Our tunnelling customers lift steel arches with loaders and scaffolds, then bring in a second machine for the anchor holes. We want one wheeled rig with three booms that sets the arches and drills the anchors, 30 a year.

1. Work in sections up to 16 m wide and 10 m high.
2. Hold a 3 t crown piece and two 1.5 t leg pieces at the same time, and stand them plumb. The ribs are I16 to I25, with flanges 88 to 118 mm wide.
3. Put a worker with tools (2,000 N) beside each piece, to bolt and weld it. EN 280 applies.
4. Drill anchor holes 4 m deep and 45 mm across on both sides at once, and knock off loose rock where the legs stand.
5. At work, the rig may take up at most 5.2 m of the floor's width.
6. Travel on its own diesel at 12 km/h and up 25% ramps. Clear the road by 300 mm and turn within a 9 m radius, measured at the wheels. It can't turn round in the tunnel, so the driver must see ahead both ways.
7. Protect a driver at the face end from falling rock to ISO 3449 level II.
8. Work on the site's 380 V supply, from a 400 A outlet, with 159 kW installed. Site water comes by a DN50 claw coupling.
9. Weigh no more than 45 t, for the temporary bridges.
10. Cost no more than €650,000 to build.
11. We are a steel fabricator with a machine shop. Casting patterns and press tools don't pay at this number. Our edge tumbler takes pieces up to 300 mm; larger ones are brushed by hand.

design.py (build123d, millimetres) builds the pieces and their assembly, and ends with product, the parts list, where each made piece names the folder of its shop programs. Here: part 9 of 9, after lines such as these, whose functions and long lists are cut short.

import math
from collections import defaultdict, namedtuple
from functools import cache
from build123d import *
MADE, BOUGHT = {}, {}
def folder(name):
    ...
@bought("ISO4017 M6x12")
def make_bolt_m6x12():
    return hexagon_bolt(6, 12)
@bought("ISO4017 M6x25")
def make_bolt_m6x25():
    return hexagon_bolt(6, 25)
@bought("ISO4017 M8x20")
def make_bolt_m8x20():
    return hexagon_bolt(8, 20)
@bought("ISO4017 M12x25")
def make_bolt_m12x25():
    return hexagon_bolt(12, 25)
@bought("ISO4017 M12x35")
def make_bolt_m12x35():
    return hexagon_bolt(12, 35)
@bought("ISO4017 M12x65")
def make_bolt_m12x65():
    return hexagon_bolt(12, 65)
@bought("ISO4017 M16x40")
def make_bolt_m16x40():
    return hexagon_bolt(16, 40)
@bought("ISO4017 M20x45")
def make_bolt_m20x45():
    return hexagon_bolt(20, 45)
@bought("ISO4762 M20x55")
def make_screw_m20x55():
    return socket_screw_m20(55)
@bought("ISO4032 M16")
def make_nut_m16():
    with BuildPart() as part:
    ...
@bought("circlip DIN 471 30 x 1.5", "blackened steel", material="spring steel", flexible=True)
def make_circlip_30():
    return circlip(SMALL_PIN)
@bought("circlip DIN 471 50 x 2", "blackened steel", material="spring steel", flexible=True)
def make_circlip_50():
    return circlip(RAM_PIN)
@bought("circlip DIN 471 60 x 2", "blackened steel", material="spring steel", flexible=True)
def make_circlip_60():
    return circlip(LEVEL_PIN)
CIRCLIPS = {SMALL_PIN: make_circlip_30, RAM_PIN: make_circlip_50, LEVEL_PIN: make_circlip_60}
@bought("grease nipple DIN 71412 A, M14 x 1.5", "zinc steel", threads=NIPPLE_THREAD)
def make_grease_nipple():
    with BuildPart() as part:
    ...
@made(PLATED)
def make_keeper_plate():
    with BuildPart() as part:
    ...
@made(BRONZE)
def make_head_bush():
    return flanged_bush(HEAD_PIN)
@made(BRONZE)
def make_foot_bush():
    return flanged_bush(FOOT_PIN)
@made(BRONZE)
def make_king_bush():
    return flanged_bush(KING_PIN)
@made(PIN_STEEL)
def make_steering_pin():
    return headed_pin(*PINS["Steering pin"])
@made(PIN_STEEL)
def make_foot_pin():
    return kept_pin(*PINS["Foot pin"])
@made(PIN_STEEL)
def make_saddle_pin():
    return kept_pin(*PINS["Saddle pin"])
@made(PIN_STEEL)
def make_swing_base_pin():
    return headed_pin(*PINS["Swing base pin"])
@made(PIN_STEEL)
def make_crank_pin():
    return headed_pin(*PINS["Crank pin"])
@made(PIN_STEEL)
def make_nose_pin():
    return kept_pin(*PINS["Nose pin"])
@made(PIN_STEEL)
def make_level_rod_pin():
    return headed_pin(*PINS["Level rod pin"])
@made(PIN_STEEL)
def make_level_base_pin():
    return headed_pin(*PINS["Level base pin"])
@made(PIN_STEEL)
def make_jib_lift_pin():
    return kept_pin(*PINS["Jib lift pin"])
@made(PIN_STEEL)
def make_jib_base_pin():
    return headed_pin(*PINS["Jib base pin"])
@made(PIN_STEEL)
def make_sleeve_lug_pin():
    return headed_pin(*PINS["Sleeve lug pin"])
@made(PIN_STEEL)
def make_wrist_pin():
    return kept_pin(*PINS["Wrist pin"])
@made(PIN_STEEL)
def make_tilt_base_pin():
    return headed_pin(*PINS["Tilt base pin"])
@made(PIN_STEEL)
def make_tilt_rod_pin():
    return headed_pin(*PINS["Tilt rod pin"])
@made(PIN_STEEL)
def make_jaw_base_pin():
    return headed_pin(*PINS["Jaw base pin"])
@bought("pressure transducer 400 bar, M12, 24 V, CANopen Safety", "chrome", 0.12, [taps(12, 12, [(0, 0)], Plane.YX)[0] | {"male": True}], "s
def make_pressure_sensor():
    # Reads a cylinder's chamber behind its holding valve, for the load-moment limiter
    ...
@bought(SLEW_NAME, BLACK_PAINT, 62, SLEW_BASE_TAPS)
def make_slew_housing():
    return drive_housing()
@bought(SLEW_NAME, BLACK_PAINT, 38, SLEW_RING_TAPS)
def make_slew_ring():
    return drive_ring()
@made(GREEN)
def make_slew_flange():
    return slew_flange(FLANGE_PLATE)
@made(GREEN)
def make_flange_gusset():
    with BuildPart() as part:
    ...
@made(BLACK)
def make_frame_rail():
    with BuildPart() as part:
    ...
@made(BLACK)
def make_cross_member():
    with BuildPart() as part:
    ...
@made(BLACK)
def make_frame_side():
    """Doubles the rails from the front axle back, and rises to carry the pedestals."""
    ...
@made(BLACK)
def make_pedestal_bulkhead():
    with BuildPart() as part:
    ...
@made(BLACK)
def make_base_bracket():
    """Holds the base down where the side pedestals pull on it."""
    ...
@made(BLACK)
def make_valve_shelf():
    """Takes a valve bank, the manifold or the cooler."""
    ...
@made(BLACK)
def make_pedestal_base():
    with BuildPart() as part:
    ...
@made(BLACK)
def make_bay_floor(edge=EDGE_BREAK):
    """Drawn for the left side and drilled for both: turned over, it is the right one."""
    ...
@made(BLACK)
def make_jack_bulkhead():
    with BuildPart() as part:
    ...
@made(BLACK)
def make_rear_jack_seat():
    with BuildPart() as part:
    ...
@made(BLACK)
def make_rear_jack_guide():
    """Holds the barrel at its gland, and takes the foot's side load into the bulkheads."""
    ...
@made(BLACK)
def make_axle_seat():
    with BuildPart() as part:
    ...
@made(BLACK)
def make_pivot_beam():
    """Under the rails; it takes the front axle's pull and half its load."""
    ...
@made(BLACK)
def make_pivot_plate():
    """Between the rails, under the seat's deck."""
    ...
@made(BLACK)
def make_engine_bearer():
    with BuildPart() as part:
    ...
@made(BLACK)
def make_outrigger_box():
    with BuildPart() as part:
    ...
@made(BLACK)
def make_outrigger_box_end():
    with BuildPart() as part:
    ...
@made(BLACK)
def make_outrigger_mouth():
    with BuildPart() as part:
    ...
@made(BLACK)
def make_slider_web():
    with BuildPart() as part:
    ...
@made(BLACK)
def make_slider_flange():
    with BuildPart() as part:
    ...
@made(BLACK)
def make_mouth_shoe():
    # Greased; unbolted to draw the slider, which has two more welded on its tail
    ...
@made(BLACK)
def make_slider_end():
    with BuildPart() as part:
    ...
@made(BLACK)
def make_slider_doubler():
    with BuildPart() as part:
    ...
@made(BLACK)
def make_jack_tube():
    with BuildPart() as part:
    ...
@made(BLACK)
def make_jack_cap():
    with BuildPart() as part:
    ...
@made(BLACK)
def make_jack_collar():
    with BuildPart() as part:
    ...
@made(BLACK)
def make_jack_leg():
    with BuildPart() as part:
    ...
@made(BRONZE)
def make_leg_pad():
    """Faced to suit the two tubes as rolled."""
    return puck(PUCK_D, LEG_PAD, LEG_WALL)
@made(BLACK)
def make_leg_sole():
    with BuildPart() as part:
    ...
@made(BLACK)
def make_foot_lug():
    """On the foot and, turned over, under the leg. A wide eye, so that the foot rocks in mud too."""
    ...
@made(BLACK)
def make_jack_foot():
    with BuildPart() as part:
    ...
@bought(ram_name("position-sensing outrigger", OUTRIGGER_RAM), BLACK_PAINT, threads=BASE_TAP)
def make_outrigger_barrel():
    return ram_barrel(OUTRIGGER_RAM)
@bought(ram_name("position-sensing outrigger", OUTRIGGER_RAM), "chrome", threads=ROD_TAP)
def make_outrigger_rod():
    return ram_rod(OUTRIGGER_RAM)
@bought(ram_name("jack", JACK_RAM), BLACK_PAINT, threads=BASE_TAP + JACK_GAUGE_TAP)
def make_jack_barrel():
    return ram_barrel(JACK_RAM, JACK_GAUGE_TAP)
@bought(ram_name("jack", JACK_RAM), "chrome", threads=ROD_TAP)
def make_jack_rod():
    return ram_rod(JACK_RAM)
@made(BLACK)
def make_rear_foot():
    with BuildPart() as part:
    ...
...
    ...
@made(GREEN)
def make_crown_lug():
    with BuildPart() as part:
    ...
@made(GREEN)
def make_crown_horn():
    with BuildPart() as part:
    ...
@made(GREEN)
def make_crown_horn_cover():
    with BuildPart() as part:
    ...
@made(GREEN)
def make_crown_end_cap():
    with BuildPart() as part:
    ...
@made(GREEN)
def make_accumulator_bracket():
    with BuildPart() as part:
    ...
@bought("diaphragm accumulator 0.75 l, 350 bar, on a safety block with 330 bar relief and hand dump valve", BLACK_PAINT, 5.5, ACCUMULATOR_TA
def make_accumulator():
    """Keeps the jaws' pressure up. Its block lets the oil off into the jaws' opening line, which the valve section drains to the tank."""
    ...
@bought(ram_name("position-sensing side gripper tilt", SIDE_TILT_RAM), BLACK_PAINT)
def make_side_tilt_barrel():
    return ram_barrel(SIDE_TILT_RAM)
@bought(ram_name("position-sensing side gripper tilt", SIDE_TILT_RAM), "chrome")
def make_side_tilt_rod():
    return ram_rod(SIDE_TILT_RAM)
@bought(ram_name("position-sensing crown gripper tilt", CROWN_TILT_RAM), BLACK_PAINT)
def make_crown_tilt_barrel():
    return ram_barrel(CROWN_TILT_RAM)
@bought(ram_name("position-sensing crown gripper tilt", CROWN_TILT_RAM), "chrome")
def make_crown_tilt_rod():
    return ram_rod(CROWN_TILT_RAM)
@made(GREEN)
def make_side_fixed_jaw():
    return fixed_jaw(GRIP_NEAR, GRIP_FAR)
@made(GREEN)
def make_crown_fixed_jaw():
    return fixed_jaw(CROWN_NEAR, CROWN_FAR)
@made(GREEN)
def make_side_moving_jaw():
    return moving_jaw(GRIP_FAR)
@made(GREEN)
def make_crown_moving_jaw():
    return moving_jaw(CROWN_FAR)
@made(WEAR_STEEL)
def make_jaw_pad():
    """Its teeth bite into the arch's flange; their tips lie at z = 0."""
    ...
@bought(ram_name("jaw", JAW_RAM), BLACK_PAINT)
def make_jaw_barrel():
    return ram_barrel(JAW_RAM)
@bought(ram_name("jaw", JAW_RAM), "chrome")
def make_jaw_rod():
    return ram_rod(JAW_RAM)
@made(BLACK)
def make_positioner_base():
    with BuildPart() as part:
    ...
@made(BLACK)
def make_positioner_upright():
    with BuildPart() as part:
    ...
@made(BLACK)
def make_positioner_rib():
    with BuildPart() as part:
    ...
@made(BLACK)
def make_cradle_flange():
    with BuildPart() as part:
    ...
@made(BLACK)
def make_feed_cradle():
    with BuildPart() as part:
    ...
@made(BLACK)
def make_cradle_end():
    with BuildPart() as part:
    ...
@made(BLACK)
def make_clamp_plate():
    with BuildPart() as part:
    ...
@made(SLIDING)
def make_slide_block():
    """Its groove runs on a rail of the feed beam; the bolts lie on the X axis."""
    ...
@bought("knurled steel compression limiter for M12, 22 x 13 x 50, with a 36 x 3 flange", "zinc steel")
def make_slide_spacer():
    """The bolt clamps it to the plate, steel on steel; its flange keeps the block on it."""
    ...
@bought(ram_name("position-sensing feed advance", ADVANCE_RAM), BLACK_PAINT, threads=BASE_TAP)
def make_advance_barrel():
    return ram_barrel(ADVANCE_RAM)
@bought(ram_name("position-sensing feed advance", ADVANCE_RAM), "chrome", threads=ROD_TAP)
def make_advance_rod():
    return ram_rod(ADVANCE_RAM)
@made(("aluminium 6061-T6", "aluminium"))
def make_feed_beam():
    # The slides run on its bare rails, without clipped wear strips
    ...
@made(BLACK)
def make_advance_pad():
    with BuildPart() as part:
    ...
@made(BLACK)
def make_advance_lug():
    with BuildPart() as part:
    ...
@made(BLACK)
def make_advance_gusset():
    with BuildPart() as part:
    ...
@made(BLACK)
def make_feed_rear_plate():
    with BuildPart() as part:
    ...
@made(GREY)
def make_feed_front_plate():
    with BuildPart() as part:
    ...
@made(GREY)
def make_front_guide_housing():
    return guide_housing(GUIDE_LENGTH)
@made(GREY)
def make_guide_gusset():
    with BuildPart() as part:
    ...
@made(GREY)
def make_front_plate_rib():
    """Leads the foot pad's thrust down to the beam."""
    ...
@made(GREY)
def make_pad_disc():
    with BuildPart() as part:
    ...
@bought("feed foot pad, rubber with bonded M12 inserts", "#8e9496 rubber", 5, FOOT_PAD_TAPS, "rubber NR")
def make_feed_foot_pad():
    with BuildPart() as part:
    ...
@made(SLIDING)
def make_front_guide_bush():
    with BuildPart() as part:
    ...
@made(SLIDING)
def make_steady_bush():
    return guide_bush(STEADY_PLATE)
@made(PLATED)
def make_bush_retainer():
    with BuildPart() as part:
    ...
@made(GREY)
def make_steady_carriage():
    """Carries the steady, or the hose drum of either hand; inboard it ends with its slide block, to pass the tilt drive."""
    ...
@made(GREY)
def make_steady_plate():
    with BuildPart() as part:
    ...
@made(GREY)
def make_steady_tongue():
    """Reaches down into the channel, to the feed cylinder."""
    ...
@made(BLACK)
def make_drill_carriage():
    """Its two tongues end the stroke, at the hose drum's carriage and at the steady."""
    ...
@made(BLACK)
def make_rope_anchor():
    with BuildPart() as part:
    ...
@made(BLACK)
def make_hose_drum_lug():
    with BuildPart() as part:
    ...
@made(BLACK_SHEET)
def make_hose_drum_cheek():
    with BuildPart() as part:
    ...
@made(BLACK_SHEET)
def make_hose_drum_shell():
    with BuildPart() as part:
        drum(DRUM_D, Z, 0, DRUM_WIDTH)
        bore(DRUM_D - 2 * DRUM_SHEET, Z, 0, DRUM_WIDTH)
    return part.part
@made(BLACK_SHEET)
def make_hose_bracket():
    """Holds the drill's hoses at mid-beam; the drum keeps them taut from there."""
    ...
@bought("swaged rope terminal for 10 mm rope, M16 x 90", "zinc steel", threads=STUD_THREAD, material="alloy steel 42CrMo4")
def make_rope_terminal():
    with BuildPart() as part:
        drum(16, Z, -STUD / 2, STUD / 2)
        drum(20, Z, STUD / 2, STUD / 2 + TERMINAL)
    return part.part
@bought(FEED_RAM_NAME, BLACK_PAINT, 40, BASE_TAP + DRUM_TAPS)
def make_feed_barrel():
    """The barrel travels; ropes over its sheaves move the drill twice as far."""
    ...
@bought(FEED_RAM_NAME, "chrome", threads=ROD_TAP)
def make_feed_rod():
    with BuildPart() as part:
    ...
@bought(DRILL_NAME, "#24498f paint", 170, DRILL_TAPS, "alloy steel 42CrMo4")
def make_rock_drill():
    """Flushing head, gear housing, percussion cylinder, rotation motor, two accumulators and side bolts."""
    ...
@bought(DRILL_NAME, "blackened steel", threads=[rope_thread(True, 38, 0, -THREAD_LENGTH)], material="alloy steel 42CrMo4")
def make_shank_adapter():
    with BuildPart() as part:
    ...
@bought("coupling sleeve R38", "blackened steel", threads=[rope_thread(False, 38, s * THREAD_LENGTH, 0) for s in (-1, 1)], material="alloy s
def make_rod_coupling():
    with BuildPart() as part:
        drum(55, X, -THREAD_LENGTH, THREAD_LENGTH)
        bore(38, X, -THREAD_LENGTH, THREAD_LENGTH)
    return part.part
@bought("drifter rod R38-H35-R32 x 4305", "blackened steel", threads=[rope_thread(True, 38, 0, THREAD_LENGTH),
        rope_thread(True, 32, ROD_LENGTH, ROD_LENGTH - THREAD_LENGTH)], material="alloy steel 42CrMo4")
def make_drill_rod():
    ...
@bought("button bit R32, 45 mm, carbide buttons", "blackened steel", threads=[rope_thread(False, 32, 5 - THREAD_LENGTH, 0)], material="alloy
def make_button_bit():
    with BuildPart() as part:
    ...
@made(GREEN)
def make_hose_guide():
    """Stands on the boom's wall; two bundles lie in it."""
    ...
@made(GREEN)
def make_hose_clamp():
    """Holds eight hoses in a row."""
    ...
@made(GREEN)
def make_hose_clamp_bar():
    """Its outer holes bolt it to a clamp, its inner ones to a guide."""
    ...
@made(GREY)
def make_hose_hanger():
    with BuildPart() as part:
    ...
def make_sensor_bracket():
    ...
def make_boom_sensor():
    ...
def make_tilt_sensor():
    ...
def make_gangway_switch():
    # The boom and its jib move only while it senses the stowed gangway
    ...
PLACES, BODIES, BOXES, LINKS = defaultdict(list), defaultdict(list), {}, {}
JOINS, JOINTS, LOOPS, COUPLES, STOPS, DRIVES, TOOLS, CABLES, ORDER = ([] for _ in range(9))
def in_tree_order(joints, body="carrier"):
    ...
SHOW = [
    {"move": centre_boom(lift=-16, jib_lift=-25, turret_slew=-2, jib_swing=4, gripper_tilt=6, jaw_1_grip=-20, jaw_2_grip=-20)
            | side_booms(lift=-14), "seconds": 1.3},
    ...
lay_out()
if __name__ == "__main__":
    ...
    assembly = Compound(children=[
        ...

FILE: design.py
        *[place * make_sensor_bracket() for place in PLACES["Sensor bracket"]],  # Sensor bracket
        *[place * make_boom_sensor() for place in PLACES["Boom sensor"]],  # Boom sensor
        *[place * make_tilt_sensor() for place in PLACES["Tilt sensor"]],  # Tilt sensor
        *[place * make_gangway_switch() for place in PLACES["Gangway switch"]],  # Gangway switch
    ])

    product = {
        "name": "Three-boom tunnel arch erector and anchor drill",
        "yearly": 30,

        "pieces": {**{name: {"folder": folder(name), "material": material, "finish": finish} for name, (material, finish) in MADE.items()}, **BOUGHT},
        "bodies": BODIES,
        "joins": JOINS,
        "joints": in_tree_order(JOINTS),
        "loops": LOOPS,
        "couples": COUPLES,
        "stops": STOPS,
        # Head and turret slews are sized for a head within 10 degrees of level.
        # Load-moment limiter, two-channel, to EN 280: the controller weighs each boom by the two pressure sensors on its lift cylinder, places the load
        #   by the angle and length sensors, and keeps 180 kN m in hand about every line between two jacks with 1.25 times the load. That allows:
        #   rated loads and crews on all three booms while each is out by 2,000 of its 4,000 at most; 40 % of the loads at full, level reach;
        #   swings to one side that add up to 60 degrees loaded, or 75 empty. It also trips when any jack's pressure sensor reads under 10 kN.
        #   Once tripped, it allows only moves that lessen the moment. The booms leave their rests only while both outrigger cylinders report their
        #   full stroke and all four jacks bear; outriggers and jacks are then locked until the booms are back.
        # From the same sensors the controller keeps booms, feeds and jibs 300 apart, and clear of the baskets.
        "drives": DRIVES,
        "tools": TOOLS,
        "carries": [{"on": [floor], "newtons": 2000} for floor in ("Centre basket floor-1", "Side basket floor-1", "Side basket floor-2")],
        # 380 V, 292 A: plug, trailing cable 3 x 120 mm2, 400 A slip ring, breaker set to 300 A in the IP55 cabinet. Five 110 A starters feed the two
        #   drilling packs (100 A each), the boom pack (56 A), the water pump (21 A) and the compressor (15 A), by a motor cable each.
        #   The drilling packs start only when the reel's encoder counts one layer or less on the drum; wound up, the cable bears the boom pack and welders.
        #   A 30 mA breaker feeds the three welders (18 A each, while the drills rest) by a cable in each boom. Earth cores meet at the bar and the frame's stud.
        # 24 V, 60 A: supply and charger, batteries, alternator. It feeds the controller, the safety relay, the lamps (16 A), the selector valves (2.6 A)
        #   and, through the coil contactor, nine valve nodes (9 A at most, fused 10 A). The starter has two 95 mm2 cables of its own, and an earth strap.
        # Each node drives the sixteen 1.1 A coils of one valve bank: carrier, three pedestals, three heads, two feeds. Power and CAN come in one loom.
        # Each sensor has a lead to the bus at its node or bank: boom length and angle, head tilt, slew and reel encoders, the position sensors in the
        #   swing, jib, tilt, feed, outrigger and steering cylinders, the pressure sensors on lift cylinders and all four jacks, and the gangway switches.
        # Cylinders are braked by their holding valves, slew drives by their worms, the carrier by spring brakes in its axles.
        # The stop buttons in both desks and all three baskets each have a four-core lead to the two-channel relay. It drops all starters, the welders'
        #   breaker and the coil contactor, and stops the diesel.
        # Oil, 250 bar: tank, suction valves, pumps, manifold, valve banks, cylinders and motors; back by manifold, cooler and return filter.
        #   The boom pack gives 65 l/min, each drilling pack 145. Two hoses along each boom join its lift and levelling cylinders.
        # Water runs from the inlet by pump, cooler and manifold to the drills' flushing heads, and air from the compressor with it.
        "cables": CABLES,
        "order": ORDER,
        "show": SHOW,
        "spec": {"grams": 38_000_000, "volts": 380, "watts": 159_000},
    }
